Our plants run 150 mm wafer lines whose oxidation, doping and annealing furnaces are worn out. We want one design of four-tube horizontal diffusion furnace, with a clean loading bench and automatic boat loaders, for our own equipment workshop to build.

1. We need 20 a year. The workshop does sheet metal, welded frames and small machined parts. No moulds or dies may be made for this product.
2. The four tubes run independently. Each takes 50 wafers at 4.76 mm pitch, at up to 1,100 °C, with the whole batch in the evenly heated length.
3. We stock the process tubes' section: 190 mm bore, 196 mm outside, with a 25/15 ball joint at the gas end. Tubes are changed without taking a heater out. There is 2.5 m of clear floor beyond the gas end.
4. Each loader moves a 5 kg boat at a set speed of up to 500 mm/min and never puts more than 200 N on the quartzware. No boat may be drawn out with nothing there to receive it.
5. Wafers are loaded and cooled in filtered air, at 0.3 m/s or more on average across the bench opening. The bench carries 500 N.
6. The whole installation fits a floor of 6.6 × 2.1 m under a 2.7 m ceiling. It arrives in pieces of at most 2.7 m and 1,200 kg.
7. Supply is 400 V three-phase, 63 kW. The room's air handling can't take the heaters' waste heat; cooling water is available on G 3/4 connections.
8. Each tube gets nitrogen and oxygen, up to 8 standard litres a minute of each, on 1/4 inch lines. Dopant comes as solid source wafers in the boat. Our exhaust hose for the gas section has a 150 mm bore.
9. There is an emergency stop on each long side. On a stop or power cut, oxygen shuts and nitrogen keeps flowing.
10. Controllers have 19 inch fronts. Protection is IP20.

**Design reasoning**

## What the brief fixes

Fifty wafers at 4.76 mm make a batch 234 mm long. It has to travel from clean air to the middle of a heater about 1.7 m long, and only quartz may follow it in. Quartz on quartz drags at about 5 kg × 9.81 × 0.5 = 25 N, so the 200 N limit leaves room for a force limiter well above the drag.

## Choices that shape the machine

| Choice | Alternative | Why it loses |
|---|---|---|
| Four tubes in one stack, 365 mm apart | Two beside two | A second 700 mm bench depth brings 1,832 mm to 2,532 mm; the floor allows 2,100 |
| Boat slides on the tube floor, moved by a quartz rod | Boat carried on a cantilever | 49 N × 1,370 mm = 67 N·m. Even a 50 × 3 mm quartz tube sees 15 MPa with its own weight, and the holder carries it all |
| Rod as a 20 × 2 mm tube | Solid 20 mm rod | Sags 5.3 mm under its own weight; the tube sags 3.3 mm |
| Ball screw, 5 mm lead | Toothed belt along the stroke | 60 mm per motor turn is 0.3 mm per full step; the screw with its 2:1 belt gives 0.0125 mm |

The price of sliding is wear on the tube floor, and with it particles; how many reach the wafers is to be tested. The price of the stack is a top tube 1,925 mm high, which needs a step. So that nobody falls with a boat in hand, this must be a broad, non-slip platform that can't tip or roll; its height and guard rail are to be worked out. Only 268 mm of the floor's depth is left, so it must stand in the aisle while it is used, and be put away afterwards.

Load station, furnace and gas cabinet are separate frames of 2,400, 2,130 and 1,400 mm, bolted in line. The control cabinet stands behind the loading end.

## Pushing and pulling without breaking quartz

With its nose up, the rod pushes on the sled's baffle and comes away free. Turned half round, it rides up the sled's ramp, drops behind a bar and pulls.

- **Reach:** the carriage stops at 1,990 mm and leaves the wafers between 3,398 and 3,632 mm. The heater's centre zone runs from 3,283 to 3,963 mm. The batch is inside it, though 108 mm short of centre.
- **Force:** the stepper's 1 N·m becomes 2 N·m at the screw, or 2,260 N of thrust. A slip clutch set to 0.12 N·m cuts that to 2π × 120 × 0.9 / 5 = 136 N.
- **Rod:** it buckles at π²EI/4L² = 440 N, three times the clutch force.
- **Speed:** 500 mm/min is 100 rpm at the screw and 200 rpm at the motor.
- **Guides:** the rod lies 205 mm out from the screw and 96 mm below it, so 136 N gives 28 N·m of yaw and 13 N·m of pitch. Bushings 90 mm apart on two shafts take 27,900 / (2 × 90) = 155 N sideways and 73 N upright, 171 N together; blocks of this size are rated at about 800 N.
- **Clamps:** the post must resist 136 × 140 mm = 19 N·m. Its clamps should hold about 27 N·m with screws set by key to 5 N·m; this is to be tested.

An absolute encoder reads the screw behind the clutch, so a slip shows at once. A switch senses the open door and another the quartz tray hooked into the tube mouth. Unless both are made, the motor driver stays off.

## Hot parts that must grow

The heater shell is 1,696 mm long. At a rise of 230 K, taken as the worst case, it grows 17 × 10⁻⁶ × 230 × 1,696 = 6.6 mm. Its near end is bolted; its far end slides on shoulder screws across an 8 mm gap.

The quartz door plate floats 6 mm each way on three springs that press with 8 to 14 N, so it finds the tube's mouth without a precisely set door. The springs' 14 N × 162 mm = 2.3 N·m works against a magnet at 297 mm from the hinge.

Three roof fans draw air through a water-cooled radiator. At 3,000 m³/h and a 20 K rise the air carries 20 kW.

## Clean air behind the loaders

Two blowers give 4,800 m³/h. Across 2.4 × 1.47 m that is 0.38 m/s. The four loader housings cover 778 mm of the 1,460 mm screen height, so the flow is uneven. With loaded filters the whole air path is estimated to take 455 of the blowers' 500 Pa, so they must be changed on time.

## Materials and processes at 20 a year

| Pieces | Material | Process and what it asks |
|---|---|---|
| Frames | S235 tube, mainly 50 × 50 × 2.5 | Sawn, welded, powder coated; mating holes drilled from templates after welding, which moves the frame |
| Cool panels, floors | DC01, 1.2 to 2.5 mm | Laser, press brake; 2 mm gaps to the posts |
| Bench, most furnace panels, loader covers | 304 | Laser, press brake |
| Scavengers, exhaust duct | 316, 1.5 mm | Laser, press brake, welded |
| Loader bed | 6063-T6 channel | Sawn to 2,380 mm, jig drilled; no long milling |
| Carriage parts, clamps | 6061-T6 | Milled, anodised; clamps are slit |
| Post, cross rod | 303 bar | Ground, so split clamps hold without play |
| Rod sleeve | Acetal | Turned; beds the quartz softly |

Over the guides' 1,800 mm screw span, drilled pitch can't be trusted. Each guide's middle screw sits in a round hole and places it; the other six pass through 5.5 × 8 mm slots.

Quartzware, heating elements, transformers, ball screws, guides, filters and gas components are bought.

## Power, signals and a safe stop

Four 15 kW heaters and 3 kW of auxiliaries make 63 kW, before the transformers' losses. Each heater draws 37.5 A from two phases. Four loads on three phase pairs leave one pair with two, and its worst phase carries 99 A, or up to 112 A if the auxiliaries share it; the main breaker is 125 A.

Thermocouple cables have a conduit to themselves. Loader cables rise inside the column, and none moves with a carriage. Nitrogen valves are normally open, oxygen valves normally closed.

## Assembly and service

Frames are welded, drilled and coated, then fitted with rivet nuts. Heaters slide in from the front on ledges, lowest first. Each loader is built and run on a workbench before it is bolted to the column. Then the modules are joined, the end plugs strapped, and each rod aligned to its tube.

A process tube, 2,235 mm long, leaves through the gas cabinet's open end. The gas-valve cables cross its path and come off first. The control cabinet rolls 640 mm forward on castors, which frees the fine filters behind it; there a steel stop on its rear post meets another on the column.

## Check against the brief

Six things asked for in this text aren't in the model below: the platform, the link between two controllers that the supply may call for, the cap on the heaters' power, a plate round the gas pipes, an IP20 rating for the electrics in the loaders, and the second screw that the rod holder's clamp may need. All must be settled before its release.

| Need | Verdict |
|---|---|
| 1. 20 a year, no moulds or dies | Met if the loader bed's 192 × 25 × 6 mm channel is a stock section, which is to be confirmed; a new extrusion would need a die |
| 2. Independent tubes, 50 wafers | Met, unless the supply calls for the link under 7, which ties two tubes together; 1,100 °C and evenness to be tested |
| 3. Tube change in 2.5 m | Met, 2,235 mm; the heaters stay in, and the tubes keep the stocked 190/196 section and 25/15 joint |
| 4. 5 kg, 500 mm/min, 200 N | Met by calculation: 136 N, or 151 N with a loss-free screw; the clutch's setting and a sudden stop to be tested |
| 4. No boat drawn out unreceived | To be tested; the two switches hold the driver off |
| 5. 0.3 m/s average | Met by calculation with clean filters, 0.38; the flow with loaded ones, for which the estimate leaves only 45 Pa, and evenness to be tested |
| 5. Bench 500 N | Joists met: 500 × 1,135 / 4 over 2,740 mm³ is 52 MPa in one; the 1.5 mm top between them to be tested under a point load |
| 6. Floor and height | Missed by the platform, which finds no room on the floor while it is used; its size and place are to be worked out. All else fits: 5,952 × 1,832 mm, 2,340 mm high, and 6,592 mm long while the control cabinet is rolled out for service. Its stops end the roll at 640 mm, 38 clear of the column panel; the 700 that its conduits allow would miss by 52 |
| 6. Pieces | Length met, 2,400 mm; mass to be weighed, since the furnace comes close to 1,200 kg; its four transformers, 400 kg, can travel apart |
| 7. 400 V, 63 kW | Power missed by the transformers' losses, since 4 × 15 + 3 kW already takes all 63: the controllers must cap the heaters that much lower. Current missed too: the load is uneven, so one phase needs up to 112 A, against 91 A for a balanced 63 kW. Does the supply bear that? If not, the two heaters that share a phase pair must fire by turns, through a link between their controllers, which makes 37.5 × √3 + 13 = 78 A; that slows their heating, and whether half power holds 1,100 °C is to be tested |
| 7. Heat into water | Connections met, G 3/4; the water's flow and temperature to be asked of the buyer, and the cooling to be tested |
| 8. Gas and exhaust | Met: 10 l/min controllers, 1/4 inch fittings, 150 mm collar |
| 9. Stops | Met; the buttons sit below the bow handles, 1,500 mm high, since as far above them they would be at 1,816, beyond the usual 1,700; gas response to be tested |
| 10. 19 inch fronts, IP20 | Fronts met: 465 mm between their holes, and heights in rack units, since in plain 50 mm steps no other 19 inch front would fit in their place; 4 × 6, 8 and 2 × 2 units make 36 × 44.45 = 1,600 mm on the 1,632 mm rails, which have three holes to a unit; IP20 missed where a 12.5 mm probe gets in: the gas roof's 60 mm pipe hole needs a plate, and the electrics behind the loaders' 26 mm slots must be IP20 in themselves; the rest to be tested |

Other weak spots, of which the first stays open:

- The rod holder's clamp has about a tenth in hand, which a little less friction uses up. Its grip is to be tested, and it needs a second screw if it slips.
- The thrust bearings' stack varies by ±0.09 mm, so some loaders need fitting by hand.
- Large sheet blanks are deburred by hand.

design.py (build123d, millimetres) builds the pieces and their assembly, and ends with product, the parts list, where each made piece names the folder of its shop programs. Part 1 of 7:

FILE: design.py
"""Four-tube horizontal diffusion furnace: clean load station with four rod-type boat loaders, furnace, gas cabinet and control cabinet.

x runs across the bench, y along the tubes, z up. Tubes and loaders are counted from the top.
"""

import math
from functools import cache
from itertools import combinations

from build123d import *


X, Y, Z = Vector(1, 0, 0), Vector(0, 1, 0), Vector(0, 0, 1)
SIDES = (-1, 1)

# ---- Stock
BAR, BAR_WALL, BAR_R, LOW_BAR = 50, 2.5, 5, 30  # frame tube 50 x 50 and 50 x 30
HALF = BAR / 2
THIN, SKIN, STOUT, LONG_R = 1.2, 1.5, 2.5, 3  # sheet, and the inside radius of its long bends
CLEAR = {3: 3.4, 4: 4.5, 5: 5.5, 6: 6.6}  # clearance holes
SLOTTED = {4: 6, 5: 8}  # their length as slots, which take up the pitch error between screws that stand far apart
PITCH = {3: 0.5, 4: 0.7, 5: 0.8, 6: 1, 8: 1.25}
TAPPER, TAPPER_PILOT = 4.2, 3.2  # sheet-metal screws
RIVET_NUT, RIVET_THREAD = {5: 7, 6: 9}, {5: (4.5, 11), 6: (5, 13)}  # rivet nuts carry the threads in tube and sheet: their holes, and the depths between which the thread lies
SHOULDER_SCREW = (8, 11)  # ISO 7379: shoulder, and length of its M6 thread
LEAD_IN, ACCESS_D = 0.5, 12
SHIM, SHIM_T = (6.4, 14), 3  # pans stand so far clear of their welded frames, and are shimmed to suit at each screw

# ---- Whole machine
WIDTH, TOP, UNDERSIDE = 1000, 2250, 55
SPAN = WIDTH - 2 * BAR
STATION_L, FURNACE_L, GAS_L = 2400, 2130, 1400
FURNACE_Y = STATION_L + SKIN
FURNACE_END = FURNACE_Y + FURNACE_L
GAS_Y = FURNACE_END + SKIN
POST_XS = (HALF, WIDTH - HALF)
TUBE_X, TUBE_PITCH, TOP_TUBE_Z = 460, 365, 1925
TUBE_ZS = [TOP_TUBE_Z - k * TUBE_PITCH for k in range(4)]
LOW_Z, SILL_Z, WAIST_Z, ROOF_Z = UNDERSIDE + HALF, UNDERSIDE + BAR + HALF, 605, TOP - HALF  # middles of the rails
TIE_BOLT_ZS = (205, 530)  # bolts from module to module
FOOT_THREAD, FOOT_PITCH, FOOT_D, BOSS_D, BOSS_H = 19.05, 2.54, 55, 38, 20  # 3/4-10 UNC
FOOT_H, FOOT_WAY = 85, 22  # the stud runs on into the rail, and levels from 13 down to 30 up
FOOT_XS, GAS_FOOT_XS = (120, WIDTH - 120), (200, WIDTH - 200)

# ---- Lift-off panels
PANEL_GAP, PANEL_RIB, PANEL_SCREW_IN, PANEL_SCREW_OFF, ROOF_SCREW_IN = 2, 20, 50, 12, 100
PANEL_HOLE, KEYHOLE, KEYHOLE_LIFT = 7, 12, 10  # tall panels hang on their upper screws, and are lifted off them
PULL_L, PULL_W, PULL_DEPTH = 120, 30, 14
BASE_PULL = (50, 420)
FURNACE_PULLS = [(s * 280, 185) for s in SIDES]
PANEL_KNOBS = [(s * 360, 277) for s in SIDES]
STOP_AT, HANDLE_AT, HANDLE_PITCH = (80, 1420), (80, 1578), 168
VENT_L, VENT_W, VENT_PITCH = 90, 8, (110, 24)
LINING, LINING_RISE = (800, 1540, 20), 35  # inside each heater panel

# ---- Load station
PLINTH_IN, PLINTH_END = 15, 10
STATION_FEET = [(x, y) for y in (62, 2250) for x in (PLINTH_IN + HALF, WIDTH - PLINTH_IN - HALF)]
STATION_YS = (HALF, STATION_L / 2, STATION_L - HALF)
BAY = (STATION_L - 3 * BAR) / 2
BAY_YS = (BAR + BAY / 2, STATION_L - BAR - BAY / 2)
BASE_Z, BASE_TOP = SILL_Z - HALF, WAIST_Z + HALF
WALL_X, COLUMN_Z, CANOPY_Z = 700, BASE_TOP + LOW_BAR, 2130
COLUMN_X = WALL_X + SKIN
COLUMN_H, TIE_L = CANOPY_Z - COLUMN_Z, WIDTH - COLUMN_X - 2 * BAR
COLUMN_MID = (COLUMN_X + WIDTH) / 2
COLUMN_BOLTS, COLUMN_COVER_XS = (-50, 50), (-75, 75)
BENCH_BOLT_XS, STIFFENER_W, JOIST_XS = (150, 550), 40, (30, 243, 457, 670)  # base and bench are drilled from one template, once each is welded
CLINCH_HOLE = 6.4  # for M5
COVER_DEPTH, COVER_GAP = 38, 3
RECESS_AT, RECESS_L, RECESS_W, RECESS_DEPTH = (140, -158), 228, 48, 25
DECK_T, DECK_Z, DECK_X = 2, 620, COLUMN_X + 40
BLOWER_X, OUTLET, BLOWER_SCREWS = 882, (110, 340), [(a * 40, b * 182) for a in SIDES for b in SIDES]  # 4800 m3/h give 0.38 m/s across the bench's opening
HARNESS_Y, HARNESS_D, SLEEVE_L = 160, 25, 110  # cable way up the column
FILTER_W, FILTER_H, FILTER_T, FILTER_RIM = 560, 1440, 69, 30
GASKET, GASKET_W, GASKET_T, GASKET_GAP = (552, 1406), 13, 6, 4  # foam, squeezed by a third
FILTER_YS = [s * (FILTER_W + 2) / 2 for s in SIDES]
FILTER_SCREWS = [(a * (FILTER_W - FILTER_RIM) / 2, b * (COLUMN_H - BAR) / 2) for a in SIDES for b in SIDES]
PREFILTER, PREFILTER_RIM, PREFILTERS_AT = (540, 410, 25), 15, [(s * 278, 237) for s in SIDES]
FLOOR_INTAKES = [(y - STATION_L / 2, 200) for y in BAY_YS]  # along, and toward the front: two more prefilters lie on the base's floor, behind the front panels
# Four prefilters, 0.78 m2 at 1.7 m/s, take 60 Pa, the fine filters 150, plinth gap, turns and screen 35: 245 Pa clean and 455 with the filters' loss doubled, of the blowers' 500
PREFILTER_SCREWS = [(a * (PREFILTER[0] - PREFILTER_RIM) / 2, b * (PREFILTER[1] - PREFILTER_RIM) / 2) for a in SIDES for b in SIDES]
SEAL_W, SEAL_FREE, FILLET_W = 10, 1.5, 10  # foam strips round the plenum are half as thick again as their gaps; fillets of sealant shut the filter wall
SEAL_L, COVER_SEAL_L, COVER_END_SEAL_L = 1440, 1400, 184
PANEL_BAR, PANEL_BAR_L, PANEL_STAY, PLENUM_SCREW_XS = 30, 1110, (50, 28), (-170, 170)  # bars and more screws keep the plenum's panels flat
SCREEN_Z, SCREEN_H, SCREEN_L, SCREEN_SCREW_Z = 665, 2 * TUBE_PITCH, STATION_L - 4, 392
BEAD_D, BEAD_WALL = 16, 1
CANOPY_H, CANOPY_LIP, CANOPY_R, RIB_X = TOP - CANOPY_Z, 25, 25, 370
BEAM_XS = (RIB_X + CANOPY_LIP + 5, WIDTH - CANOPY_LIP - 5)
LIGHT_X, LIGHT_Y, DIFFUSER, DIFFUSER_T, DIFFUSER_LAP = 200, 1120, (296, 2120), 3, 24
DIFFUSER_SCREWS = [(a * (DIFFUSER[0] - DIFFUSER_LAP) / 2, b * 200) for a in SIDES for b in range(-5, 6, 2)]
CLIP_AT, CLIP = (LIGHT_X + DIFFUSER[0] / 2 + 7, LIGHT_Y), (32, 12, 3)
LINER_X, LINER = 530, (336, 2340)
LINER_SCREWS = [(a * 110, b * 220) for a in SIDES for b in range(-5, 6, 2)]
CANOPY_SCREWS = [(a * (WIDTH / 2 - 15), b * 370) for a in SIDES for b in (-3, -1, 1, 3)]
LAMP, LAMP_Y, LAMP_XS, LAMP_SCREWS = (45, 1540, 62), 1050, (LIGHT_X - 55, LIGHT_X + 55), (-600, 600)
NAME_PLATE, NAME_AT = (640, 68, 2), (620, 2200)

# ---- Loader: its origin lies on the back wall, at the near end of the station, level with the ball screw
LOADER_RISE, LOADER_Y, LOADER_DEPTH = 45, 10, 68
LOADER_L = STATION_L - 2 * LOADER_Y
BED_H, BED_T, BED_LEG = 192, 6, 25
SLOT_YS, SLOT_W, ARM_Z = (240, 2200), 26, -30
TRAVEL, DELIVERY = (300, 2000), 1990  # the boat is left, and hooked again, with the carriage at the same place
PARKED = (690, 690, 1335, 690)
MOUNTS = [(y, s * 25) for y in STATION_YS for s in SIDES]
MOUNT_HOLE, MOUNT_WASHER = 10, (6.4, 17, 3)  # the bed floats 2 each way on its bolts, and is set parallel to its tube
COVER_SCREW_X, COVER_SCREW_YS = -15, (120, STATION_L / 2, STATION_L - 120)
CAP_T, CAP_IN, CAP_FOOT = 2, 2, 26
SHELF_YS, SHELF_Z, SHELF_W, SHELF_LIP = (162, 2030), 16, 44, 10
END_BLOCK, END_BLOCK_T, END_BLOCK_Z = 50, 12, 30
END_BLOCK_SCREWS = (-15, 15)
CABLE_Z, CABLE_HOLE, SOCKET_D = 18, 22, 12  # the plug comes forward through the screen with the loader
GUIDE_Z, GUIDE_D, GUIDE_H, GUIDE_FOOT, GUIDE_L = 65, 20, 27, (45, 5), 1860  # SBR20
GUIDE_Y = sum(TRAVEL) / 2
GUIDE_SCREWS = [(300 * k, 15 * (-1) ** k) for k in range(-3, 4)]  # of its holes at 150 by 30, only those in use are drawn
BUSH_W, BUSH_L, BUSH_H, BUSH_TOP, BUSH_Y = 48, 50, 39, 23, 45  # SBR20UU
BUSH_SCREWS = [(a * 17.5, b * 17.5) for a in SIDES for b in SIDES]
BUSHES = [(a * BUSH_Y, b * GUIDE_Z) for a in SIDES for b in SIDES]
PLATE_X, PLATE_T, PLATE_L, PLATE_H = -(BED_T + GUIDE_H + BUSH_TOP), 8, 144, 186
SCREW_X, SCREW_D, LEAD = -35, 16, 5  # ball screw 1605
NUT_D, NUT_L, NUT_FLANGE, NUT_Y = 28, 40, (48, 40, 10), 45
NUT_SCREWS = [(a * 19 * math.sqrt(0.5), b * 19 * math.sqrt(0.5)) for a in SIDES for b in SIDES]  # bolt circle 38
BRACKET_H, BRACKET_SCREWS = 52, [(a * 12, b * 20) for a in SIDES for b in SIDES]
BLOCK_H, BLOCK_SCREW_Z, THRUST_Y, THRUST_L, TAIL_Y, TAIL_L = 56, 22, 70, 25, 2109, 16
TAIL_X, TAIL_Z = THIN + 0.5 - LOADER_DEPTH, -62  # the tail block carries the holder that the open door meets
ENCODER, ENCODER_FLANGE, ENCODER_XS, MAGNET_STUD = (34, 26), (50, 3), (-21, 21), 8  # it reads the screw itself, behind the clutch
DOOR_SWITCH, DOOR_SWITCH_Z, DOOR_SWITCH_XS = (30, 12, 10), -37, (-20, -8)  # it looks through the slot at the knob of the open door, 1 away, and reaches 4
DOOR_HOLDER, DOOR_HOLDER_Z, KNOB_WAY = (30, 12, 12), -50, 34  # a magnet in a notch of the slot takes that knob: 20 N hold the door open with 4.8 N m
THRUST, TAIL, SHOULDER_D = (12, 28, 8), (10, 26, 8), 24  # bearings 7001 and 6000: bore, outside, width
RETAINER_SCREWS = [(a * 14.5, b * 14.5) for a in SIDES for b in SIDES]
DRIVE_END_Y, DRIVE_END_D, LOCK_NUT_L, CLIP_GROOVE = 26, 10, 8, 8
MOTOR, MOTOR_L, MOTOR_PILOT, MOTOR_SHAFT, MOTOR_Z, MOTOR_PLATE_T = 57, 76, 38.1, (6.35, 21), 59.2, 6  # NEMA 23
MOTOR_SCREWS = [(a * 23.57, b * 23.57) for a in SIDES for b in SIDES]
TENSION = 3  # length of the motor's slots
BELT_PITCH, BELT_W, BELT_Y, MOTOR_TEETH, SCREW_TEETH = 3, 9, 51.5, 20, 40  # HTD 210-3M
PULLEY_W, CLUTCH_D, CLUTCH_SET_Y, PULLEY_SET_Y = 12, 16, 30, 61
STOP_T, STOP_W, STOP_FOOT, STOP_X, STOP_OFF, BUFFER_L = 3, 44, 36, -47, 12, 15
LIMIT_X, LIMIT_OFF = -50, 15  # the limit switch isn't for flush mounting, and stands clear of the guide shaft
SWITCH_BACK = 4  # the buffer gives 2.2 under the clutch's force, so the limit switch is never touched
STOP_Y = TRAVEL[0] - BUSH_Y - BUSH_L / 2 - BUFFER_L
STOP_SCREWS = [(-26, s * 11) for s in SIDES]
POST_X, POST_D, POST_L, POST_TOP = -100, 16, 200, 10
ARM_W, ARM_H, ARM_FOOT, ARM_BLEND, ARM_SEAT = 28, 20, (56, 14), 8.5, 8
ARM_SCREWS, ARM_PINS, PIN_D, PIN_L = (-22, 22), (-8, 8), 4, 16
CROSS_D, CROSS_Y, CROSS_Z, CROSS_TAIL = 12, -18, -118, 28
SLIT, PINCH_OFF, PINCH_END, PINCH_L = 1.5, 6, 14, 25  # split clamps hold post and cross rod without play, and let the rod be aimed every way
CLAMP_W, CLAMP_H = 30, 26
ROD_X, ROD_RISE, ROD_D, ROD_WALL, ROD_L, ROD_TAIL = TUBE_X - WALL_X, 22, 20, 2, 1500, 110  # a tube: it sags 3, bears 5 MPa and buckles at 440 N
NOSE_D, NOSE_H, NOSE_R, NECK_L, TAPER_L = 12, 30, 10, 50, 20
HOLDER_W, HOLDER_L, HOLDER_WALL = 48, 40, 7.5
HOLDER_SLIT = 16  # the holder's slit runs on so far above the cross rod's axis, which lets its thick jaws close
SLEEVE_D, SLEEVE_FLANGE, SLEEVE_SLIT, END_FLOAT = 25, (32, 4), (3, 20), 0.3
LEVER_W, LEVER_L, LEVER_T, LEVER_SCREW_Z = 32, 34, 12, 24  # it points the way of the nose: up to load, down to fetch
LEVER_STOPS, STOP_PIN_OUT = [(LEVER_W / 2 + PIN_D / 2, s * 14) for s in SIDES], 6
SLIP = 0.05  # play of a sliding fit, taken off the shaft
CLUTCH_TORQUE, SCREW_EFFICIENCY = 120, 0.9  # N mm
THRUST_FORCE = round(2 * math.pi * CLUTCH_TORQUE * SCREW_EFFICIENCY / LEAD)  # 136 N: five times the drag of a full boat, and a third of what buckles the rod

# ---- Tube mouth: its origin lies on the tube's axis, on the face of the end wall
MOUTH_D, MOUTH_FRAME, MOUTH_T = 234, (350, 270), 4
DOOR, DOOR_DEPTH, DOOR_R = (310, 240), 20, 4
DOOR_Y = -MOUTH_T - DOOR_DEPTH
HINGE_X, HINGE_Y, HINGE_ZS, HINGE_D, HINGE_L = DOOR[0] / 2 + 7, DOOR_Y - 7, (-70, 70), 12, 25
KNOB_X, KNOB_D, KNOB_H, KNOB_TAP_L = -80, 26, 17, 10
MAGNET_X, MAGNET_H, REFLECTOR, REFLECTOR_T = -135, 8, (292, 200), 1
REFLECTOR_Y = -MOUTH_T - MAGNET_H
DOOR_PAD, CAP_DISC, CAP_VENT, STEM_D, STEM_COLLAR = (280, 190), (208, 6), (20, 1), 20, (32, 15)
STEM_NOTCH, STEM_SET_L = (7, 2), 8  # a set screw stands in this notch and keeps the stem when the hot collar has grown away from the quartz
CAP_FLOAT, CAP_STUD, CAP_STUD_R, CAP_WASHER = 6, (7.1, 30), 50, (4.3, 12, 1)  # the quartz plate floats so far each way on three studs, and tilts, to find the tube's mouth
CAP_STUDS = [(CAP_STUD_R * math.sin(math.radians(a)), -CAP_STUD_R * math.cos(math.radians(a))) for a in (0, 120, 240)]
CARRIER_Y, CARRIER_T, CARRIER_HOLE, CARRIER_RIM = REFLECTOR_Y + CAP_FLOAT + STEM_COLLAR[1], 2, 7.6, 12
STEM_SET_Y, STEM_FLAT = CARRIER_Y - STEM_COLLAR[1] / 2, STEM_D / 2 - STEM_NOTCH[1]
CAP_SPRING = {"wire": 0.7, "outer": 10, "active_coils": 16, "free_length": 44, "fitted_length": CARRIER_Y - REFLECTOR_Y}  # three press with 8 to 14 N: 2.3 N m at most, against 6 of the door's magnet
TRAY_L, TRAY_LIP, TRAY_GAP, TRAY_FOOT = 420, 6, CAP_FLOAT + 1, (8, 108)  # the lip stops the sled, and the rod's nose passes over it
PRONG_D, PRONG_L, PRONG_ANGLE = 18, 200, 30  # they bear 4.5 MPa under a full boat
PRONG_X, PRONG_Z = ((MOUTH_D - PRONG_D) / 2 * share for share in (math.sin(math.radians(PRONG_ANGLE)), -math.cos(math.radians(PRONG_ANGLE))))
TRAY_SWITCH, TRAY_SWITCH_Y, TRAY_SWITCH_NECK, TRAY_SWITCH_PRESS = (40, 20, 30), 45, (12, 22), 3  # in the scavenger's floor; a prong of the seated tray presses it so far
TRAYS_AT = [(85 + 135 * k, 1700) for k in range(4)]  # each tube's own tray lies on the bench while its door is shut
SCAVENGER = (300, 305, 280)
SCAVENGER_FLOOR = -SCAVENGER[2] / 2 - SKIN  # its underside
DAMPER_X, DAMPER_Y, DAMPER_Z, DAMPER_D, SPINDLE_D = 137 - TUBE_X, 160, -62, 60, 8
DAMPER_KNOB, DAMPER_KNOB_OFF = (32, 22), 2
DUCT_X, DUCT, DUCT_ZS = 102, (48, 150), (700, TOP + 25)
WALL_SCREW_ZS, WALL_RETURN, TRUNK_AT, TRUNK_D = (300, 900, 1500, 2100), 46, (820, 300), 120

# ---- Furnace
FURNACE_YS = (FURNACE_Y + HALF, FURNACE_Y + 345, FURNACE_END - HALF)
SHORT_BAY, HEATER_L = (b - a - BAR for a, b in zip(FURNACE_YS, FURNACE_YS[1:]))
SHORT_Y, HEATER_MID = ((a + b) / 2 for a, b in zip(FURNACE_YS, FURNACE_YS[1:]))
HEATER_BOLTS = [(a * 190, b * 120) for a in SIDES for b in SIDES]
HEATER_PINS, GROWTH = [(x, b * 85) for x, _ in HEATER_BOLTS[::2] for b in SIDES], 8
SHELL_D, SEAM_ANGLE, HEATER_PLATE, HEATER_PLATE_T, STRIP_W, STRIP_T = 340, 5, (420, 350), 3, 40, 3  # the strip laps both edges of the shell, and is stitched to each, 25 in 100
SHELL_L, SHELL_Y = HEATER_L - GROWTH - 2 * HEATER_PLATE_T, HEATER_MID - GROWTH / 2
LEDGE, LEDGE_XS = (20, 10), (HALF, 700)  # each heater slides in from the front on two ledges
LIFTING_HOLES, LIFTING_D = [(a * 140, b * 150) for a in SIDES for b in SIDES], 25
VESTIBULE_L, FIBRE_RS = 135, (132, 144, 156, SHELL_D / 2 - THIN)  # the cold combs end 15 short of each vestibule
COIL_R, WIRE_D, COIL_PITCH, COIL_TURNS, SPACER_ROWS = 120, 8, 20, 68, 10
TAP_YS = [COIL_PITCH * turns for turns in (-34, -17, 17, 34)]  # three zones
COIL_GROWTH = 15e-6 * 1230 - 17e-6 * 230  # per mm, of the hot coil over the strip: 7.4 at the end probes and 10 at the ends
BUSH_D, BUSH_SLOT_W, BUSH_SLOT_LS = 22, 23, (46, 31, 31, 46)  # the taps' ceramic bushes slide in slots; the two short ones keep the coil centred within 2, cold and hot
PROBE_GAPS = [COIL_PITCH * turns for turns in (-25.5, 0.5, 25.5)]
SPREAD = (6, 4, 2)  # three turns on each side of a probe are set back, so that its sheath of 6 stands in a gap of 24
SET_BACK = {gap + s * (n + 0.5) * COIL_PITCH: s * back for gap in PROBE_GAPS for s in SIDES for n, back in enumerate(SPREAD)}
TURN_YS = [y + SET_BACK.get(y, 0) for y in (TAP_YS[0] + k * COIL_PITCH for k in range(COIL_TURNS + 1))]
PROBE_YS, BUSH_SLOT_YS = ([round(y * (2 + COIL_GROWTH)) / 2 for y in ys] for ys in (PROBE_GAPS, TAP_YS))  # halfway from cold to hot, which leaves 5 between sheath and wire in both
PROBE_TIP, STRIP_X = 110, SHELL_D / 2 * math.cos(math.radians(SEAM_ANGLE))
QUARTZ_D, QUARTZ_BORE, QUARTZ_Y, QUARTZ_L = 196, 190, 2435, 2065
DOME, TUBE_FLANGE, FLANGE_BACK = [(QUARTZ_D, 0), (170, 38), (100, 64), (16, 76)], (216, 6), 6
PLUG_D, PLUG_BORE, PLUG_L, STRAP_W, STRAP_X = 250, 26, 112, 60, 165
SLED_L, SLED_Y, WAFER_D, WAFER_PITCH, WAFERS, WAFER_Y = 400, 2450, 150, 4.76, 50, 120
SLED_R, SLED_T, SLED_W = QUARTZ_BORE / 2, 4, 106
RAMP_L, PULL_BAR_Y, PULL_BAR_Z, BAFFLE_Y, BAFFLE = 52, 58, -72, 84, (160, 6)
SOCKET_L, STUB_XS = 200, (-9, 9)
BEARER_XS, RADIATOR_XS = (200, 420), (TUBE_X - 200, TUBE_X + 200)
TRANSFORMER_YS, TRANSFORMER_FEET = [410 * (k - 1.5) for k in range(4)], (-120, 120)
RADIATOR_H, FAN_D, FAN_WAY, FAN_H, FAN_YS = 70, 254, 240, 89, (-480, 0, 480)  # 3000 m3/h carry off the heaters' 20 kW with a rise of 20 K
FAN_FLANGE, FAN_SCREWS = (280, 3), [(a * 125, b * 125) for a in SIDES for b in SIDES]
WATER_D, WATER_PITCH, WATER_BOSS, WATER_L, WATER_HOLE = 26.44, 1.814, 34, 90, 38  # sockets G3/4, ISO 228, which stand out of the roof
RADIATOR_SCREW_YS = (TRANSFORMER_YS[0] + TRANSFORMER_FEET[0], TRANSFORMER_YS[-1] + TRANSFORMER_FEET[1])
GEAR_X, GEAR_Z, GEAR_EDGE = 680, (LOW_Z + WAIST_Z) / 2, 40
CABLE_WAYS, CABLE_WAY_D = [(s * 790, -130) for s in SIDES], 70
# Switchgear on the gear plate: its size (along, up, deep) and where each one stands (along, up)
SWITCHGEAR = {"Thyristor unit": ((220, 260, 170), [(y, 90) for y in TRANSFORMER_YS]), "Heater isolator": ((70, 110, 80), [(y - 85, -130) for y in TRANSFORMER_YS]),
              "Heater contactor": ((55, 90, 90), [(y, -130) for y in TRANSFORMER_YS]), "Thermal cut-out": ((40, 90, 60), [(y + 70, -130) for y in TRANSFORMER_YS]),
              "Distribution block": ((105, 110, 70), [(410, -130)]), "Main contactor": ((120, 160, 130), [(0, -130)]), "Control breaker": ((70, 90, 70), [(-410, -130)])}
BREAKER, BREAKER_NOSE, BREAKER_X, BREAKER_Z, BRACKET_L = (140, 165, 90), (68, 25), 886, 1200, 260  # four poles; its handle stands out of the rear panel, IEC 60204-1
STUD_L = 16  # earth studs
DOOR_LEAD_IN, DOOR_LEAD_BACK = 20, 18  # the door's earth lead runs so far beside the pivots and behind its lug

# ---- Gas cabinet
GAS_YS, GAS_BAY, GAS_MID = (GAS_Y + HALF, GAS_Y + GAS_L - HALF), GAS_L - 2 * BAR, GAS_Y + GAS_L / 2
GAS_SHELF_W, GAS_SHELF_DROP, GAS_SHELF_EDGE, GAS_SHELF_SCREW = 950, 160, 30, 18
STICK_XS, STICK_Z, FLOW_SCREWS = (-340, -210), 30, (-28, 28)  # nitrogen and oxygen; the dopant stands in the boat as solid source wafers, so there is no bubbler
GAS_TUBE_D, VCR_D, VCR_PITCH, VCR_L = 6.35, 14.29, 1.411, 10  # 1/4 inch face seal, 9/16-18 UNF
FLOW_L, GAS_FILTER_L, REGULATOR_L, VALVE_L, CHECK_L = 124, 84, 94, 70, 56
GAS_CABLE_X, GAS_CABLE_RISE = 860, 60
COLLAR_D, COLLAR_H, SUPPLY_HOLE = 150, 40, (420, 560)

# ---- Control cabinet: its origin lies on the floor, under the middle of its front
RACK_X, RACK_W, RACK_TOP = 1410, 750, 1795
RACK_D = 650
RACK_SPAN, RACK_BAY, RACK_MID = RACK_W - 2 * BAR, RACK_D - 2 * BAR, (UNDERSIDE + RACK_TOP) / 2
RACK_GAP, RACK_DOOR_DEPTH, PIVOT_IN = 4, 22, 12
ROLL, ROLL_STOP, ROLL_STOP_Z = 640, (25, 5, 50), 900  # two pieces of flat bar, one on the cabinet and one on the column, keep it on its floor
# It rolls 640 straight forward, within the length of its conduits, which frees the column panel and the two fine filters behind it
CASTOR_XS, CASTOR_PLATE, CASTOR_SCREWS, CASTOR_WHEEL, CASTOR_AXLE = (-270, 270), (70, 40, 3), (-27, 27), (45, 25), 8  # with its door open it stands at 13 degrees
RACK_DOOR = (RACK_SPAN - 2 * RACK_GAP, RACK_TOP - UNDERSIDE - 2 * BAR - 2 * RACK_GAP)
PIVOT_X = RACK_DOOR[0] / 2 - PIVOT_IN
WINDOW, PANE_LAP, PANE_T = (470, 1470), 10, 4
LATCH_X, LATCH_Z, LATCH, LOCK_DROP, KEEPER_T = -263, 903, (34, 134), 45, 4
FRONT_W, FRONT_HOLES = 482.6, 465  # 19 inch rack, IEC 60297
FRONT_Y, RACK_UNIT, RACK_UNITS = 65, 44.45, 36  # 1600 in all, in the middle of the rails
CONTROLLER_H, SWITCH_PANEL_H, BLANK_H = 6 * RACK_UNIT, 8 * RACK_UNIT, 2 * RACK_UNIT
LOWER_BLANK_Z = RACK_MID - RACK_UNITS * RACK_UNIT / 2
SWITCH_PANEL_Z = LOWER_BLANK_Z + BLANK_H
CONTROLLER_ZS = [SWITCH_PANEL_Z + SWITCH_PANEL_H + CONTROLLER_H * (3 - k) for k in range(4)]
DISPLAY_AT, DISPLAY = (-82, 138), (240, 160)
DISPLAY_SCREWS = [(DISPLAY_AT[0] + a * 126, DISPLAY_AT[1] + b * 70) for a in SIDES for b in SIDES]
SOFT_KEYS_AT, KEYPAD_AT, KEYPAD = (-78, 36), (144, 157), (148, 130)
KEYPAD_WINDOW_AT, KEYPAD_WINDOW = (-36, -10.5), (68, 17)
SWITCH_ROWS = [297 - 79 * k for k in range(4)]
SWITCH_XS, PILOT_XS, PILOT_D = (-150, -88), (3, 59, 115, 183), 16
CHASSIS, CHASSIS_Z = (430, 260, 110), 8
BOARD, BOARD_T, BOARD_Y, STANDOFF_H = (220, 130), 1.6, 140, 8
BOARD_HOLE, BOARD_SCREWS = 3.2, [(a * (BOARD[0] / 2 - 6), b * (BOARD[1] / 2 - 6)) for a in (-1, 0, 1) for b in SIDES]
PLUGS = {"switches": (-84, 56), "tube": (-37, 56), "loader": (34, 56), "power": (82, 56), "display": (-78, -56), "thermocouples": (-30, -56)}  # on the board
HOOD, HOOD_H, HOOD_TOP, HOOD_SLOT = (730, 630), 34, 1840, (7, 12, 18)
HOOD_SCREWS = [(a * (RACK_W - BAR) / 2, b * (RACK_BAY / 2 - ROOF_SCREW_IN)) for a in SIDES for b in SIDES]
SUPPLY, SUPPLY_AT, RELAY, RELAY_AT = (220, 125, 60), (-120, 380), (90, 110, 100), (160, 380)
# Conduits: outside, thread, where it leaves the hood (x, y), height of its arch, bend radius, where it enters the base (y, z)
CONDUITS = {"Power conduit": (54, 50, (75, 230), 1965, 110, (830, 420)), "Signal conduit": (42, 40, (150, 250), 1925, 70, (710, 300))}


# ==== Features, each of which works on the part that is being built
def at(point, z=Z, x=None):
    return Location(Plane(tuple(point), x_dir=x, z_dir=z))


def around(size, middle=0):
    return middle - size / 2, middle + size / 2


def block(xs, ys, zs, mode=Mode.ADD):
    with Locations([tuple(sum(r) / 2 for r in (xs, ys, zs))]):
        Box(*(abs(b - a) for a, b in (xs, ys, zs)), mode=mode)


def pins(points, way, d, length, mode=Mode.ADD):
    with Locations([at(p, way) for p in points]):
        Cylinder(d / 2, length, align=(Align.CENTER, Align.CENTER, Align.MIN), mode=mode)


def holes(points, way, d, depth):
    pins(points, way, d, depth, Mode.SUBTRACT)


def tapped(points, way, d, depth):
    """Blind threads, with the core hole three pitches deeper."""
    holes(points, way, d, depth)
    holes(points, way, round(d - PITCH[d], 1), depth + 3 * PITCH[d])


def sunk(points, way, d, depth):
    """Countersinks of 90 degrees, d across at the face."""
    with Locations([at(p, way) for p in points]):
        Cone(d / 2, d / 2 - depth, depth, align=(Align.CENTER, Align.CENTER, Align.MIN), mode=Mode.SUBTRACT)


def seat(point, way, d, depth, through=False):
    """A bore with its lead-in."""
    holes([point], way, d, depth)
    sunk([point], way, d + 2 * LEAD_IN, LEAD_IN)
    if through:
        sunk([Vector(point) + way * depth], -way, d + 2 * LEAD_IN, LEAD_IN)


def outline(points, plane=Plane.XY):
    with BuildSketch(plane) as sketch:
        with BuildLine():
            Polyline(*points, close=True)
        make_face()
    return sketch.sketch


def oblongs(points, w, h, r=0, plane=Plane.XY):
    """Rectangles with corners of radius r; where r is half the smaller size, slots."""
    with BuildSketch(plane) as sketch:
        with Locations(list(points)):
            if not r:
                Rectangle(w, h)
            elif 2 * r < min(w, h):
                RectangleRounded(w, h, r)
            else:
                SlotOverall(max(w, h), min(w, h), rotation=90 * (h > w))
    return sketch.sketch


def screw_slots(points, thread, plane=Plane.XY):
    """Clearance holes, drawn out along the plane's y."""
    return oblongs(points, CLEAR[thread], SLOTTED[thread], CLEAR[thread] / 2, plane)


def cut(sketch, depth):
    extrude(sketch, depth, both=True, mode=Mode.SUBTRACT)


def grid(middle, pitch, count):
    return [(middle[0] + pitch[0] * (i - (count[0] - 1) / 2), middle[1] + pitch[1] * (j - (count[1] - 1) / 2)) for i in range(count[0]) for j in range(count[1])]


def turned(profile, axis=Axis.Z):
    """Revolves a profile of (diameter, place along the axis)."""
    revolve(outline([(d / 2, s) for d, s in profile], Plane.XZ if axis == Axis.Z else Plane.XY), axis)


def folded(plane, path, t, r=0):
    """The section of a sheet that is bent along path, with the metal on its left and inside radii of r (one thickness, if none is given)."""
    near = [Vector(p) for p in path]
    ways = [(b - a).normalized() for a, b in zip(near, near[1:])]
    far = [p + Z.cross(a + b) * t / (1 + a.dot(b)) for p, a, b in zip(near, [ways[0], *ways], [*ways, ways[-1]])]
    with BuildSketch(plane) as sketch:
        with BuildLine():
            Polyline(*near, *far[::-1], close=True)
        make_face()
        for k in range(1, len(path) - 1):
            outer, inner = (near, far) if ways[k - 1].cross(ways[k]).Z > 0 else (far, near)
            fillet(sketch.vertices().sort_by_distance(inner[k])[0], r or t)
            fillet(sketch.vertices().sort_by_distance(outer[k])[0], (r or t) + t)
    return sketch.sketch


def flange(corner, out, length, t, height, lip=0, r=0):
    """Folds an edge of a sheet in the XY plane up; corner is the middle of the outside corner."""
    path = [(-(r or t) - 2 * t, 0), (0, 0), (0, height)] + [(-lip, height)] * bool(lip)
    extrude(folded(Plane(corner, x_dir=out, z_dir=out.cross(Z)), path, t, r), length / 2, both=True)


def pan(w, h, t, depth, lip=0, r=0):
    """A sheet w x h outside, its face at z = 0 and all four edges folded up; the edges along y may have a lip."""
    bend = (r or t) + t
    block(around(w - 2 * bend), around(h - 2 * bend), (0, t))
    for s in SIDES:
        flange((s * w / 2, 0, 0), X * s, h - 2 * bend, t, depth, lip, r)
        flange((0, s * h / 2, 0), Y * s, w - 2 * bend, t, depth, 0, r)


def channel(w, length, t, depth, r=0):
    """A sheet w wide along x, its face at z = 0 and the edges along y folded up."""
    extrude(folded(Plane.XZ, [(-w / 2, depth), (-w / 2, 0), (w / 2, 0), (w / 2, depth)], t, r), length / 2, both=True)


def box_section(plane, w, h):
    with BuildSketch(plane) as sketch:
        RectangleRounded(w, h, BAR_R)
        RectangleRounded(w - 2 * BAR_WALL, h - 2 * BAR_WALL, BAR_R - BAR_WALL, mode=Mode.SUBTRACT)
    return sketch.sketch


def cross_tube(length, w=BAR, h=BAR):
    extrude(box_section(Plane.YZ, w, h), length / 2, both=True)


def long_tube(length):
    extrude(box_section(Plane.XZ, BAR, BAR), length / 2, both=True)


def upright_tube(length):
    extrude(box_section(Plane.XY, BAR, BAR), length)


def mitred_tube(length):
    long_tube(length)
    for s in SIDES:
        cut(outline([(-HALF, s * length / 2), (HALF, s * length / 2), (HALF, s * (length / 2 - BAR))]), BAR)


def bolt_ways(points, way, across):
    """M6 bolts bear on the far wall of a tube, and go in through a wider hole in the near one."""
    holes(points, way, CLEAR[6], across)
    holes(points, way, ACCESS_D, BAR_WALL)


def rivet_holes(points, way, thread, depth=BAR_WALL):
    holes(points, way, RIVET_NUT[thread], depth)


def foot_ways(points):
    holes([(x, y, -HALF) for x, y in points], Z, FOOT_WAY, BAR_WALL)


def panel_middles(bay, count):
    return [bay / count * (k - (count - 1) / 2) for k in range(count)]


def panel_screw_places(width):
    return [s * (width / 2 - PANEL_SCREW_IN) for s in SIDES]


def roof_screw_places(bay):
    return [0] if bay < 4 * ROOF_SCREW_IN else [s * (bay / 2 - ROOF_SCREW_IN) for s in SIDES]


def panel_rail(bay, panels=1, roof=True):
    """A rail along y, drilled on its outer side for the panels above and below it, and on top for a roof."""
    long_tube(bay)
    ys = [m + y for m in panel_middles(bay, panels) for y in panel_screw_places(bay / panels)]
    rivet_holes([(-HALF, y, s * PANEL_SCREW_OFF) for y in ys for s in SIDES], X, 5)
    if roof:
        rivet_holes([(0, y, HALF) for y in roof_screw_places(bay)], -Z, 5)


# Each panel: the width of its opening, the rails below and above it, and whether it covers each of them wholly or shares it
PANELS = {
    "Base front panel": (BAY, SILL_Z, WAIST_Z, 1, 1), "Base intake panel": (BAY, SILL_Z, WAIST_Z, 1, 0), "Base entry panel": (BAY, SILL_Z, WAIST_Z, 1, 0),
    "Column panel": (BAY, WAIST_Z, CANOPY_Z - HALF, 0, 1), "Scavenger panel": (SHORT_BAY, LOW_Z, ROOF_Z, 1, 1), "Isolator panel": (SHORT_BAY, LOW_Z, ROOF_Z, 1, 1),
    "Heater panel": (HEATER_L / 2, WAIST_Z, ROOF_Z, 0, 1), "Transformer panel": (HEATER_L / 2, LOW_Z, WAIST_Z, 1, 0), "Switchgear panel": (HEATER_L / 2, LOW_Z, WAIST_Z, 1, 0),
    "Gas panel": (GAS_BAY / 2, LOW_Z, ROOF_Z, 1, 1), "Gas end panel": (SPAN, LOW_Z, ROOF_Z, 1, 1),
    "Cabinet side": (RACK_BAY, LOW_Z, RACK_TOP - HALF, 1, 1), "Cabinet back": (RACK_SPAN, LOW_Z, RACK_TOP - HALF, 1, 1),
}
HOOKED = ("Heater panel", "Gas panel", "Gas end panel", "Cabinet side", "Cabinet back")


def panel_screws(name):
    width, low, high, *_ = PANELS[name]
    xs = [*panel_screw_places(width), *(PLENUM_SCREW_XS if name == "Column panel" else ())]
    return [(x, y) for x in xs for y in (PANEL_SCREW_OFF, high - low - PANEL_SCREW_OFF)]


def lift_off_panel(name):
    """Lies on two rails, with a rib folded in along each upright edge; its origin is level with the middle of the lower rail."""
    width, low, high, below, above = PANELS[name]
    w, h, lift = width - 2 * PANEL_GAP, high - low, KEYHOLE_LIFT * (name in HOOKED)
    block(around(w - 2 * (LONG_R + THIN)), (PANEL_GAP - HALF * below, h - PANEL_GAP + HALF * above), (0, THIN))
    for s in SIDES:
        flange((s * w / 2, (h - lift) / 2, 0), X * s, h - lift - BAR - 2 * PANEL_GAP, THIN, PANEL_RIB, r=LONG_R)
    lower, upper = panel_screws(name)[::2], panel_screws(name)[1::2]
    holes(lower if lift else lower + upper, Z, PANEL_HOLE, THIN)
    if lift:
        cut(oblongs([(x, y - lift / 2) for x, y in upper], CLEAR[5], CLEAR[5] + lift, CLEAR[5]), THIN)
        cut(oblongs([(x, y - lift) for x, y in upper], KEYHOLE, KEYHOLE, 2), THIN)


def vents(middle, count):
    cut(oblongs(grid(middle, VENT_PITCH, count), VENT_L, VENT_W, VENT_W / 2), THIN)


def rack_front(height):
    """A 19 inch front, its face at z = 0 and its lower edge next to y = 0."""
    extrude(oblongs([(0, height / 2)], FRONT_W, height - 2, 2), STOUT, dir=-Z)
    holes(front_screws(height), -Z, 6.5, STOUT)


def front_screws(height):
    return [(s * FRONT_HOLES / 2, y) for s in SIDES for y in (RACK_UNIT / 2, height - RACK_UNIT / 2)]


def hexagon(across, z=0):
    with BuildSketch(Plane.XY.offset(z)) as sketch:
        RegularPolygon(across / 2, 6, major_radius=False)
    return sketch.sketch


# ==== Load station: base
@cache
def make_plinth_rail():
    with BuildPart() as p:
        mitred_tube(STATION_L - 2 * PLINTH_END)
        foot_ways([(0, s * (y - STATION_L / 2)) for _, y in STATION_FEET[::2] for s in SIDES])
    return p.part


@cache
def make_plinth_end():
    with BuildPart() as p:
        mitred_tube(WIDTH - 2 * PLINTH_IN)
    return p.part


FOOT_BOSS = [(FOOT_THREAD, 0), (BOSS_D - 2, 0), (BOSS_D, 1), (BOSS_D, BOSS_H - 1), (BOSS_D - 2, BOSS_H), (FOOT_THREAD, BOSS_H)]


@cache
def make_foot_boss():
    with BuildPart() as p:
        turned(FOOT_BOSS)
    return p.part


@cache
def make_foot():
    with BuildPart() as p:
        turned([(0, 0), (FOOT_D, 0), (FOOT_D, 5), (28, 14), (FOOT_THREAD, 14), (FOOT_THREAD, FOOT_H), (0, FOOT_H)])
        extrude(hexagon(24, 14), 8)
    return p.part


@cache
def make_base_post():
    with BuildPart() as p:
        upright_tube(BASE_TOP - BASE_Z)
        rivet_holes([(HALF, 0, z - BASE_Z) for z in TIE_BOLT_ZS], -X, 6)
    return p.part


@cache
def make_cross_rail():
    with BuildPart() as p:
        cross_tube(SPAN)
    return p.part


@cache
def make_foot_rail():
    with BuildPart() as p:
        cross_tube(SPAN)
        foot_ways([(x - WIDTH / 2, 0) for x in FOOT_XS + GAS_FOOT_XS])
    return p.part


@cache
def make_bench_rail():
    with BuildPart() as p:
        cross_tube(SPAN)
        bolt_ways([(x - WIDTH / 2, 0, -HALF) for x in BENCH_BOLT_XS], Z, BAR)
    return p.part


@cache
def make_station_rail():
    with BuildPart() as p:
        panel_rail(BAY, roof=False)
        rivet_holes([(-HALF, y, PANEL_SCREW_OFF) for y in PLENUM_SCREW_XS], X, 5)
    return p.part


@cache
def make_riser():
    with BuildPart() as p:
        cross_tube(WIDTH - COLUMN_X, h=LOW_BAR)
        rivet_holes([(x, 0, LOW_BAR / 2) for x in COLUMN_BOLTS], -Z, 6)
    return p.part


def intake_openings(middles):
    cut(oblongs(middles, *(size - 2 * PREFILTER_RIM for size in PREFILTER[:2]), 10), THIN)
    holes([(x + a, y + b) for x, y in middles for a, b in PREFILTER_SCREWS], Z, CLINCH_HOLE, THIN)


@cache
def make_base_floor():
    with BuildPart() as p:
        extrude(oblongs([(0, 0)], STATION_L - 2 * BAR - 2, SPAN - 2, 5), THIN)
        intake_openings(FLOOR_INTAKES)
    return p.part


@cache
def make_blower_deck():
    with BuildPart() as p:
        extrude(folded(Plane.XZ, [(0, COLUMN_Z - DECK_Z), (0, 0), (WIDTH - BAR - DECK_X, 0)], DECK_T), BAY / 2, both=True)
        cut(oblongs([(BLOWER_X - DECK_X, 0)], *OUTLET, 5), DECK_T)
        holes([(BLOWER_X - DECK_X + x, y) for x, y in BLOWER_SCREWS], Z, CLINCH_HOLE, DECK_T)
    return p.part


@cache
def make_clinch_nut():
    with BuildPart() as p:
        turned([(5, -0.9), (CLINCH_HOLE, -0.9), (CLINCH_HOLE, 0), (8.7, 0), (8.7, 2), (5, 2)])
    return p.part


@cache
def make_blower():
    with BuildPart() as p:
        w, l, wheel = *OUTLET, (-95, -225)
        block(around(w + 16), around(l + 44), (-3, 0))
        block(around(w + 4), around(l + 4), (wheel[1], -3))
        pins([(wheel[0], -l / 2 - 2, wheel[1])], Y, 310, l + 4)
        holes([(wheel[0], -l / 2 - 2, wheel[1])], Y, 200, l + 4)
        block(around(w), around(l), (wheel[1], 0), Mode.SUBTRACT)
        pins([(wheel[0], -60, wheel[1])], Y, 110, 120)  # external-rotor motor
        pins([(wheel[0], -2, wheel[1])], Y, 204, 4)
        holes(BLOWER_SCREWS, -Z, CLEAR[5], 3)
    return p.part


@cache
def make_end_panel():
    with BuildPart() as p:
        pan(SPAN - 2 * SHIM_T, WAIST_Z - SILL_Z - BAR - 2 * COVER_GAP, SKIN, COVER_DEPTH)
        cut(oblongs([(-RECESS_AT[0], RECESS_AT[1])], RECESS_L, RECESS_W, RECESS_W / 2), SKIN)
        holes([(-SPAN / 2, z - (SILL_Z + WAIST_Z) / 2, HALF) for z in TIE_BOLT_ZS], X, CLEAR[6], SPAN)
        holes([(WIDTH / 2 - x, 0, HALF) for x in BENCH_BOLT_XS], Y, ACCESS_D, SPAN)  # way to the bench bolts
    return p.part


@cache
def make_hand_recess():
    with BuildPart() as p:
        pan(RECESS_L + 20, RECESS_W + 24, THIN, RECESS_DEPTH)
    return p.part


@cache
def make_recess_trim():
    with BuildPart() as p:
        extrude(oblongs([(0, 0)], RECESS_L + 6, RECESS_W + 6, RECESS_W), -1.5)
        extrude(oblongs([(0, 0)], RECESS_L - 0.2, RECESS_W - 0.2, RECESS_W), 5)
        cut(oblongs([(0, 0)], RECESS_L - 6, RECESS_W - 6, RECESS_W), 5)
    return p.part


@cache
def make_bench_top():
    with BuildPart() as p:
        pan(WALL_X, STATION_L, SKIN, LOW_BAR + SKIN, r=LONG_R)
    return p.part


@cache
def make_bench_stiffener():
    with BuildPart() as p:
        cross_tube(WALL_X - 20, STIFFENER_W, LOW_BAR)
        rivet_holes([(x - WALL_X / 2, 0, -LOW_BAR / 2) for x in BENCH_BOLT_XS], Z, 6)
    return p.part

@cache
def make_bench_joist():
    with BuildPart() as p:
        cross_tube(STATION_YS[1] - STATION_YS[0] - STIFFENER_W, STIFFENER_W, LOW_BAR)
    return p.part


@cache
def make_base_front_panel():
    with BuildPart() as p:
        lift_off_panel("Base front panel")
        cut(oblongs([BASE_PULL], PULL_L, PULL_W, 3), THIN)
    return p.part


@cache
def make_base_intake_panel():
    with BuildPart() as p:
        lift_off_panel("Base intake panel")
        intake_openings(PREFILTERS_AT)
    return p.part


@cache
def make_base_entry_panel():
    with BuildPart() as p:
        lift_off_panel("Base entry panel")
        for _, thread, *_, (y, z) in CONDUITS.values():
            holes([(BAY_YS[0] - y, z - SILL_Z)], Z, thread + 0.5, THIN)
    return p.part


@cache
def make_prefilter():
    with BuildPart() as p:
        w, h, t = PREFILTER
        block(around(w), around(h), (0, t))
        block(around(w - 2 * PREFILTER_RIM), around(h - 2 * PREFILTER_RIM), (0, 4), Mode.SUBTRACT)
        holes(PREFILTER_SCREWS, Z, CLEAR[5], t)
    return p.part


@cache
def make_flush_pull():
    with BuildPart() as p:
        extrude(oblongs([(0, 0)], PULL_L + 10, PULL_W + 10, 6), -1.5)
        extrude(oblongs([(0, 0)], PULL_L - 0.2, PULL_W - 0.2, 3), PULL_DEPTH)
        extrude(outline([(s * (PULL_W / 2 + out), THIN + z) for s, out, z in ((1, 0.5, 0), (1, -0.2, 4), (-1, -0.2, 4), (-1, 0.5, 0))], Plane.YZ), PULL_L / 4, both=True)  # barbs
        cut(oblongs([(0, 0)], PULL_L - 3, PULL_W - 3, 2), PULL_DEPTH - 1.5)
    return p.part


# ==== Load station: column and canopy
@cache
def make_loader_post():
    with BuildPart() as p:
        upright_tube(COLUMN_H)
        rivet_holes([(-HALF, 0, z + LOADER_RISE + dz - COLUMN_Z) for z in TUBE_ZS for _, dz in MOUNTS[:2]], X, 6)
        rivet_holes([(-HALF, 0, SCREEN_Z + k * SCREEN_H + SCREEN_SCREW_Z - COLUMN_Z) for k in range(2)], X, 5)
    return p.part


@cache
def make_column_post():
    with BuildPart() as p:
        upright_tube(COLUMN_H)
    return p.part


@cache
def make_foot_tie():
    with BuildPart() as p:
        cross_tube(TIE_L, h=LOW_BAR)
        bolt_ways([(x, 0, LOW_BAR / 2) for x in COLUMN_BOLTS], -Z, LOW_BAR)
        rivet_holes([(x, 0, LOW_BAR / 2) for x in COLUMN_COVER_XS], -Z, 5)
    return p.part


@cache
def make_head_tie():
    with BuildPart() as p:
        cross_tube(TIE_L, h=LOW_BAR)
        rivet_holes([(x, 0, LOW_BAR / 2) for x in COLUMN_BOLTS], -Z, 6)
        rivet_holes([(x, 0, -LOW_BAR / 2) for x in COLUMN_COVER_XS], Z, 5)
    return p.part


@cache
def make_filter_rail():
    with BuildPart() as p:
        long_tube(BAY)
        rivet_holes([(HALF, m + y, 0) for m in FILTER_YS for y, _ in FILTER_SCREWS[::2]], -X, 6)
        holes([(0, HARNESS_Y - BAY_YS[0], HALF)], -Z, HARNESS_D, BAR)
    return p.part


@cache
def make_column_rail():
    with BuildPart() as p:
        panel_rail(BAY, roof=False)
        rivet_holes([(-HALF, y, -PANEL_SCREW_OFF) for y in PLENUM_SCREW_XS], X, 5)
        holes([(HALF, m + y, 0) for m in FILTER_YS for y, _ in FILTER_SCREWS[::2]], -X, ACCESS_D, BAR)  # way to the filters' bolts
    return p.part


@cache
def make_filter_post():
    with BuildPart() as p:
        upright_tube(COLUMN_H - 2 * BAR)
    return p.part


@cache
def make_column_cover():
    with BuildPart() as p:
        h = COLUMN_H - 2 * (LOW_BAR + SHIM_T)
        pan(TIE_L - 2 * COVER_GAP, h, SKIN, COVER_DEPTH)
        holes([(x, -h / 2, HALF) for x in COLUMN_COVER_XS], Y, CLEAR[5], h)
    return p.part


@cache
def make_column_end():
    """Welded in all round, it shuts the plenum toward the furnace."""
    with BuildPart() as p:
        block(around(TIE_L), around(COLUMN_H - 2 * LOW_BAR), (0, SKIN))
    return p.part


@cache
def make_column_panel():
    with BuildPart() as p:
        lift_off_panel("Column panel")
    return p.part


PLENUM_H = CANOPY_Z - BAR - BASE_TOP
PANEL_STAY_L = PLENUM_H - 2 * (PANEL_GAP + PANEL_BAR)


@cache
def make_panel_bar():
    with BuildPart() as p:
        channel(PANEL_BAR, PANEL_BAR_L, THIN, PANEL_RIB)
    return p.part


@cache
def make_panel_stay():
    with BuildPart() as p:
        channel(PANEL_STAY[0], PANEL_STAY_L, THIN, PANEL_STAY[1])
    return p.part


@cache
def make_sealant_fillet():  # posts and ties are bedded in the same sealant
    with BuildPart() as p:
        extrude(outline([(0, 0), (0, -FILLET_W), (FILLET_W, 0)], Plane.XZ), BAY / 2, both=True)
    return p.part


@cache
def make_fine_filter():
    with BuildPart() as p:
        block(around(FILTER_W), around(FILTER_H), (0, FILTER_T))
        for zs in ((0, 8), (FILTER_T - 8, FILTER_T)):
            block(around(FILTER_W - 2 * FILTER_RIM), around(FILTER_H - 2 * FILTER_RIM), zs, Mode.SUBTRACT)
        pins(FILTER_SCREWS, -Z, 11, GASKET_GAP)  # bushes that set the gasket's squeeze
        holes([(*s, FILTER_T) for s in FILTER_SCREWS], -Z, CLEAR[6], FILTER_T + GASKET_GAP)
    return p.part


@cache
def make_filter_gasket():
    with BuildPart() as p:
        block(*map(around, GASKET), (-GASKET_T, 0))
        block(*(around(size - 2 * GASKET_W) for size in GASKET), (-GASKET_T, 0), Mode.SUBTRACT)
    return p.part


@cache
def make_foam_strip(gap, length):
    with BuildPart() as p:
        block(around(SEAL_W), around(length), (0, SEAL_FREE * gap))
    return p.part


SCREEN_LOADERS = [z + LOADER_RISE - SCREEN_Z for z in TUBE_ZS[2:]]
SCREEN_HOLES = {MOUNT_HOLE: [(y - STATION_L / 2, z + dz) for z in SCREEN_LOADERS for y, dz in MOUNTS], PANEL_HOLE: [(y - STATION_L / 2, SCREEN_SCREW_Z) for y in STATION_YS],
                CABLE_HOLE: [(HARNESS_Y - STATION_L / 2, z + CABLE_Z) for z in SCREEN_LOADERS]}


@cache
def make_air_screen():  # perforated all over, 2 at a pitch of 3.5; these fine holes are not drawn
    with BuildPart() as p:
        block(around(SCREEN_L), (0, SCREEN_H), (0, SKIN))
        for d, points in SCREEN_HOLES.items():
            holes(points, Z, d, SKIN)
    return p.part


BEAD_L = TUBE_PITCH - BED_H - 2 * THIN - 4


@cache
def make_corner_bead():
    with BuildPart() as p:
        Cylinder(BEAD_D / 2, BEAD_L)
        Cylinder(BEAD_D / 2 - BEAD_WALL, BEAD_L, mode=Mode.SUBTRACT)
    return p.part


def in_canopy(x, y, points=((0, 0),)):
    return [(x + a - WIDTH / 2, y + b - STATION_L / 2) for a, b in points]


@cache
def make_canopy():
    with BuildPart() as p:
        pan(WIDTH, STATION_L, SKIN, CANOPY_H, CANOPY_LIP, LONG_R)
        cut(oblongs(in_canopy(0, 0), 2 * CANOPY_R, 2 * CANOPY_R), CANOPY_H)  # the near front corner is a rounded piece of its own
        pins(in_canopy(CANOPY_R, CANOPY_R), Z, 2 * (CANOPY_R - LONG_R - SKIN), SKIN)
        cut(oblongs(in_canopy(LIGHT_X, LIGHT_Y), DIFFUSER[0] - 2 * DIFFUSER_LAP, DIFFUSER[1] - 2 * DIFFUSER_LAP, 5), SKIN)
        holes(in_canopy(LIGHT_X, LIGHT_Y, DIFFUSER_SCREWS) + in_canopy(*CLIP_AT) + in_canopy(LINER_X, STATION_L / 2, LINER_SCREWS), Z, TAPPER_PILOT, SKIN)
        holes(in_canopy(COLUMN_MID, 0, [(x, y) for x in COLUMN_BOLTS for y in STATION_YS]), Z, 7, SKIN)
        holes(in_canopy(COLUMN_X + HALF, HARNESS_Y), Z, HARNESS_D, SKIN)
        holes([(x, y, CANOPY_H) for x, y in CANOPY_SCREWS], -Z, TAPPER_PILOT, SKIN)
    return p.part


CORNER_H, CORNER_GAP = CANOPY_H - LONG_R - SKIN, 270


@cache
def make_canopy_corner():
    """A quarter of a round, about -x."""
    with BuildPart() as p:
        Cylinder(CANOPY_R, CORNER_H)
        Cylinder(CANOPY_R - SKIN, CORNER_H, mode=Mode.SUBTRACT)
        extrude(outline([(0, 0), (-2 * CANOPY_R, 2 * CANOPY_R), (-2 * CANOPY_R, -2 * CANOPY_R)]), CORNER_H, both=True, mode=Mode.INTERSECT)
    return p.part


@cache
def make_canopy_rib():
    with BuildPart() as p:
        h = CANOPY_H - SKIN
        channel(h, STATION_L - 20, SKIN, CANOPY_LIP, LONG_R)
        holes([(0, HARNESS_Y - STATION_L / 2)], Z, HARNESS_D, SKIN)
    return p.part


@cache
def make_canopy_beam():
    with BuildPart() as p:
        cross_tube(BEAM_XS[1] - BEAM_XS[0], STIFFENER_W, LOW_BAR)
        bolt_ways([(COLUMN_MID + x - sum(BEAM_XS) / 2, 0, LOW_BAR / 2) for x in COLUMN_BOLTS], -Z, LOW_BAR)
    return p.part
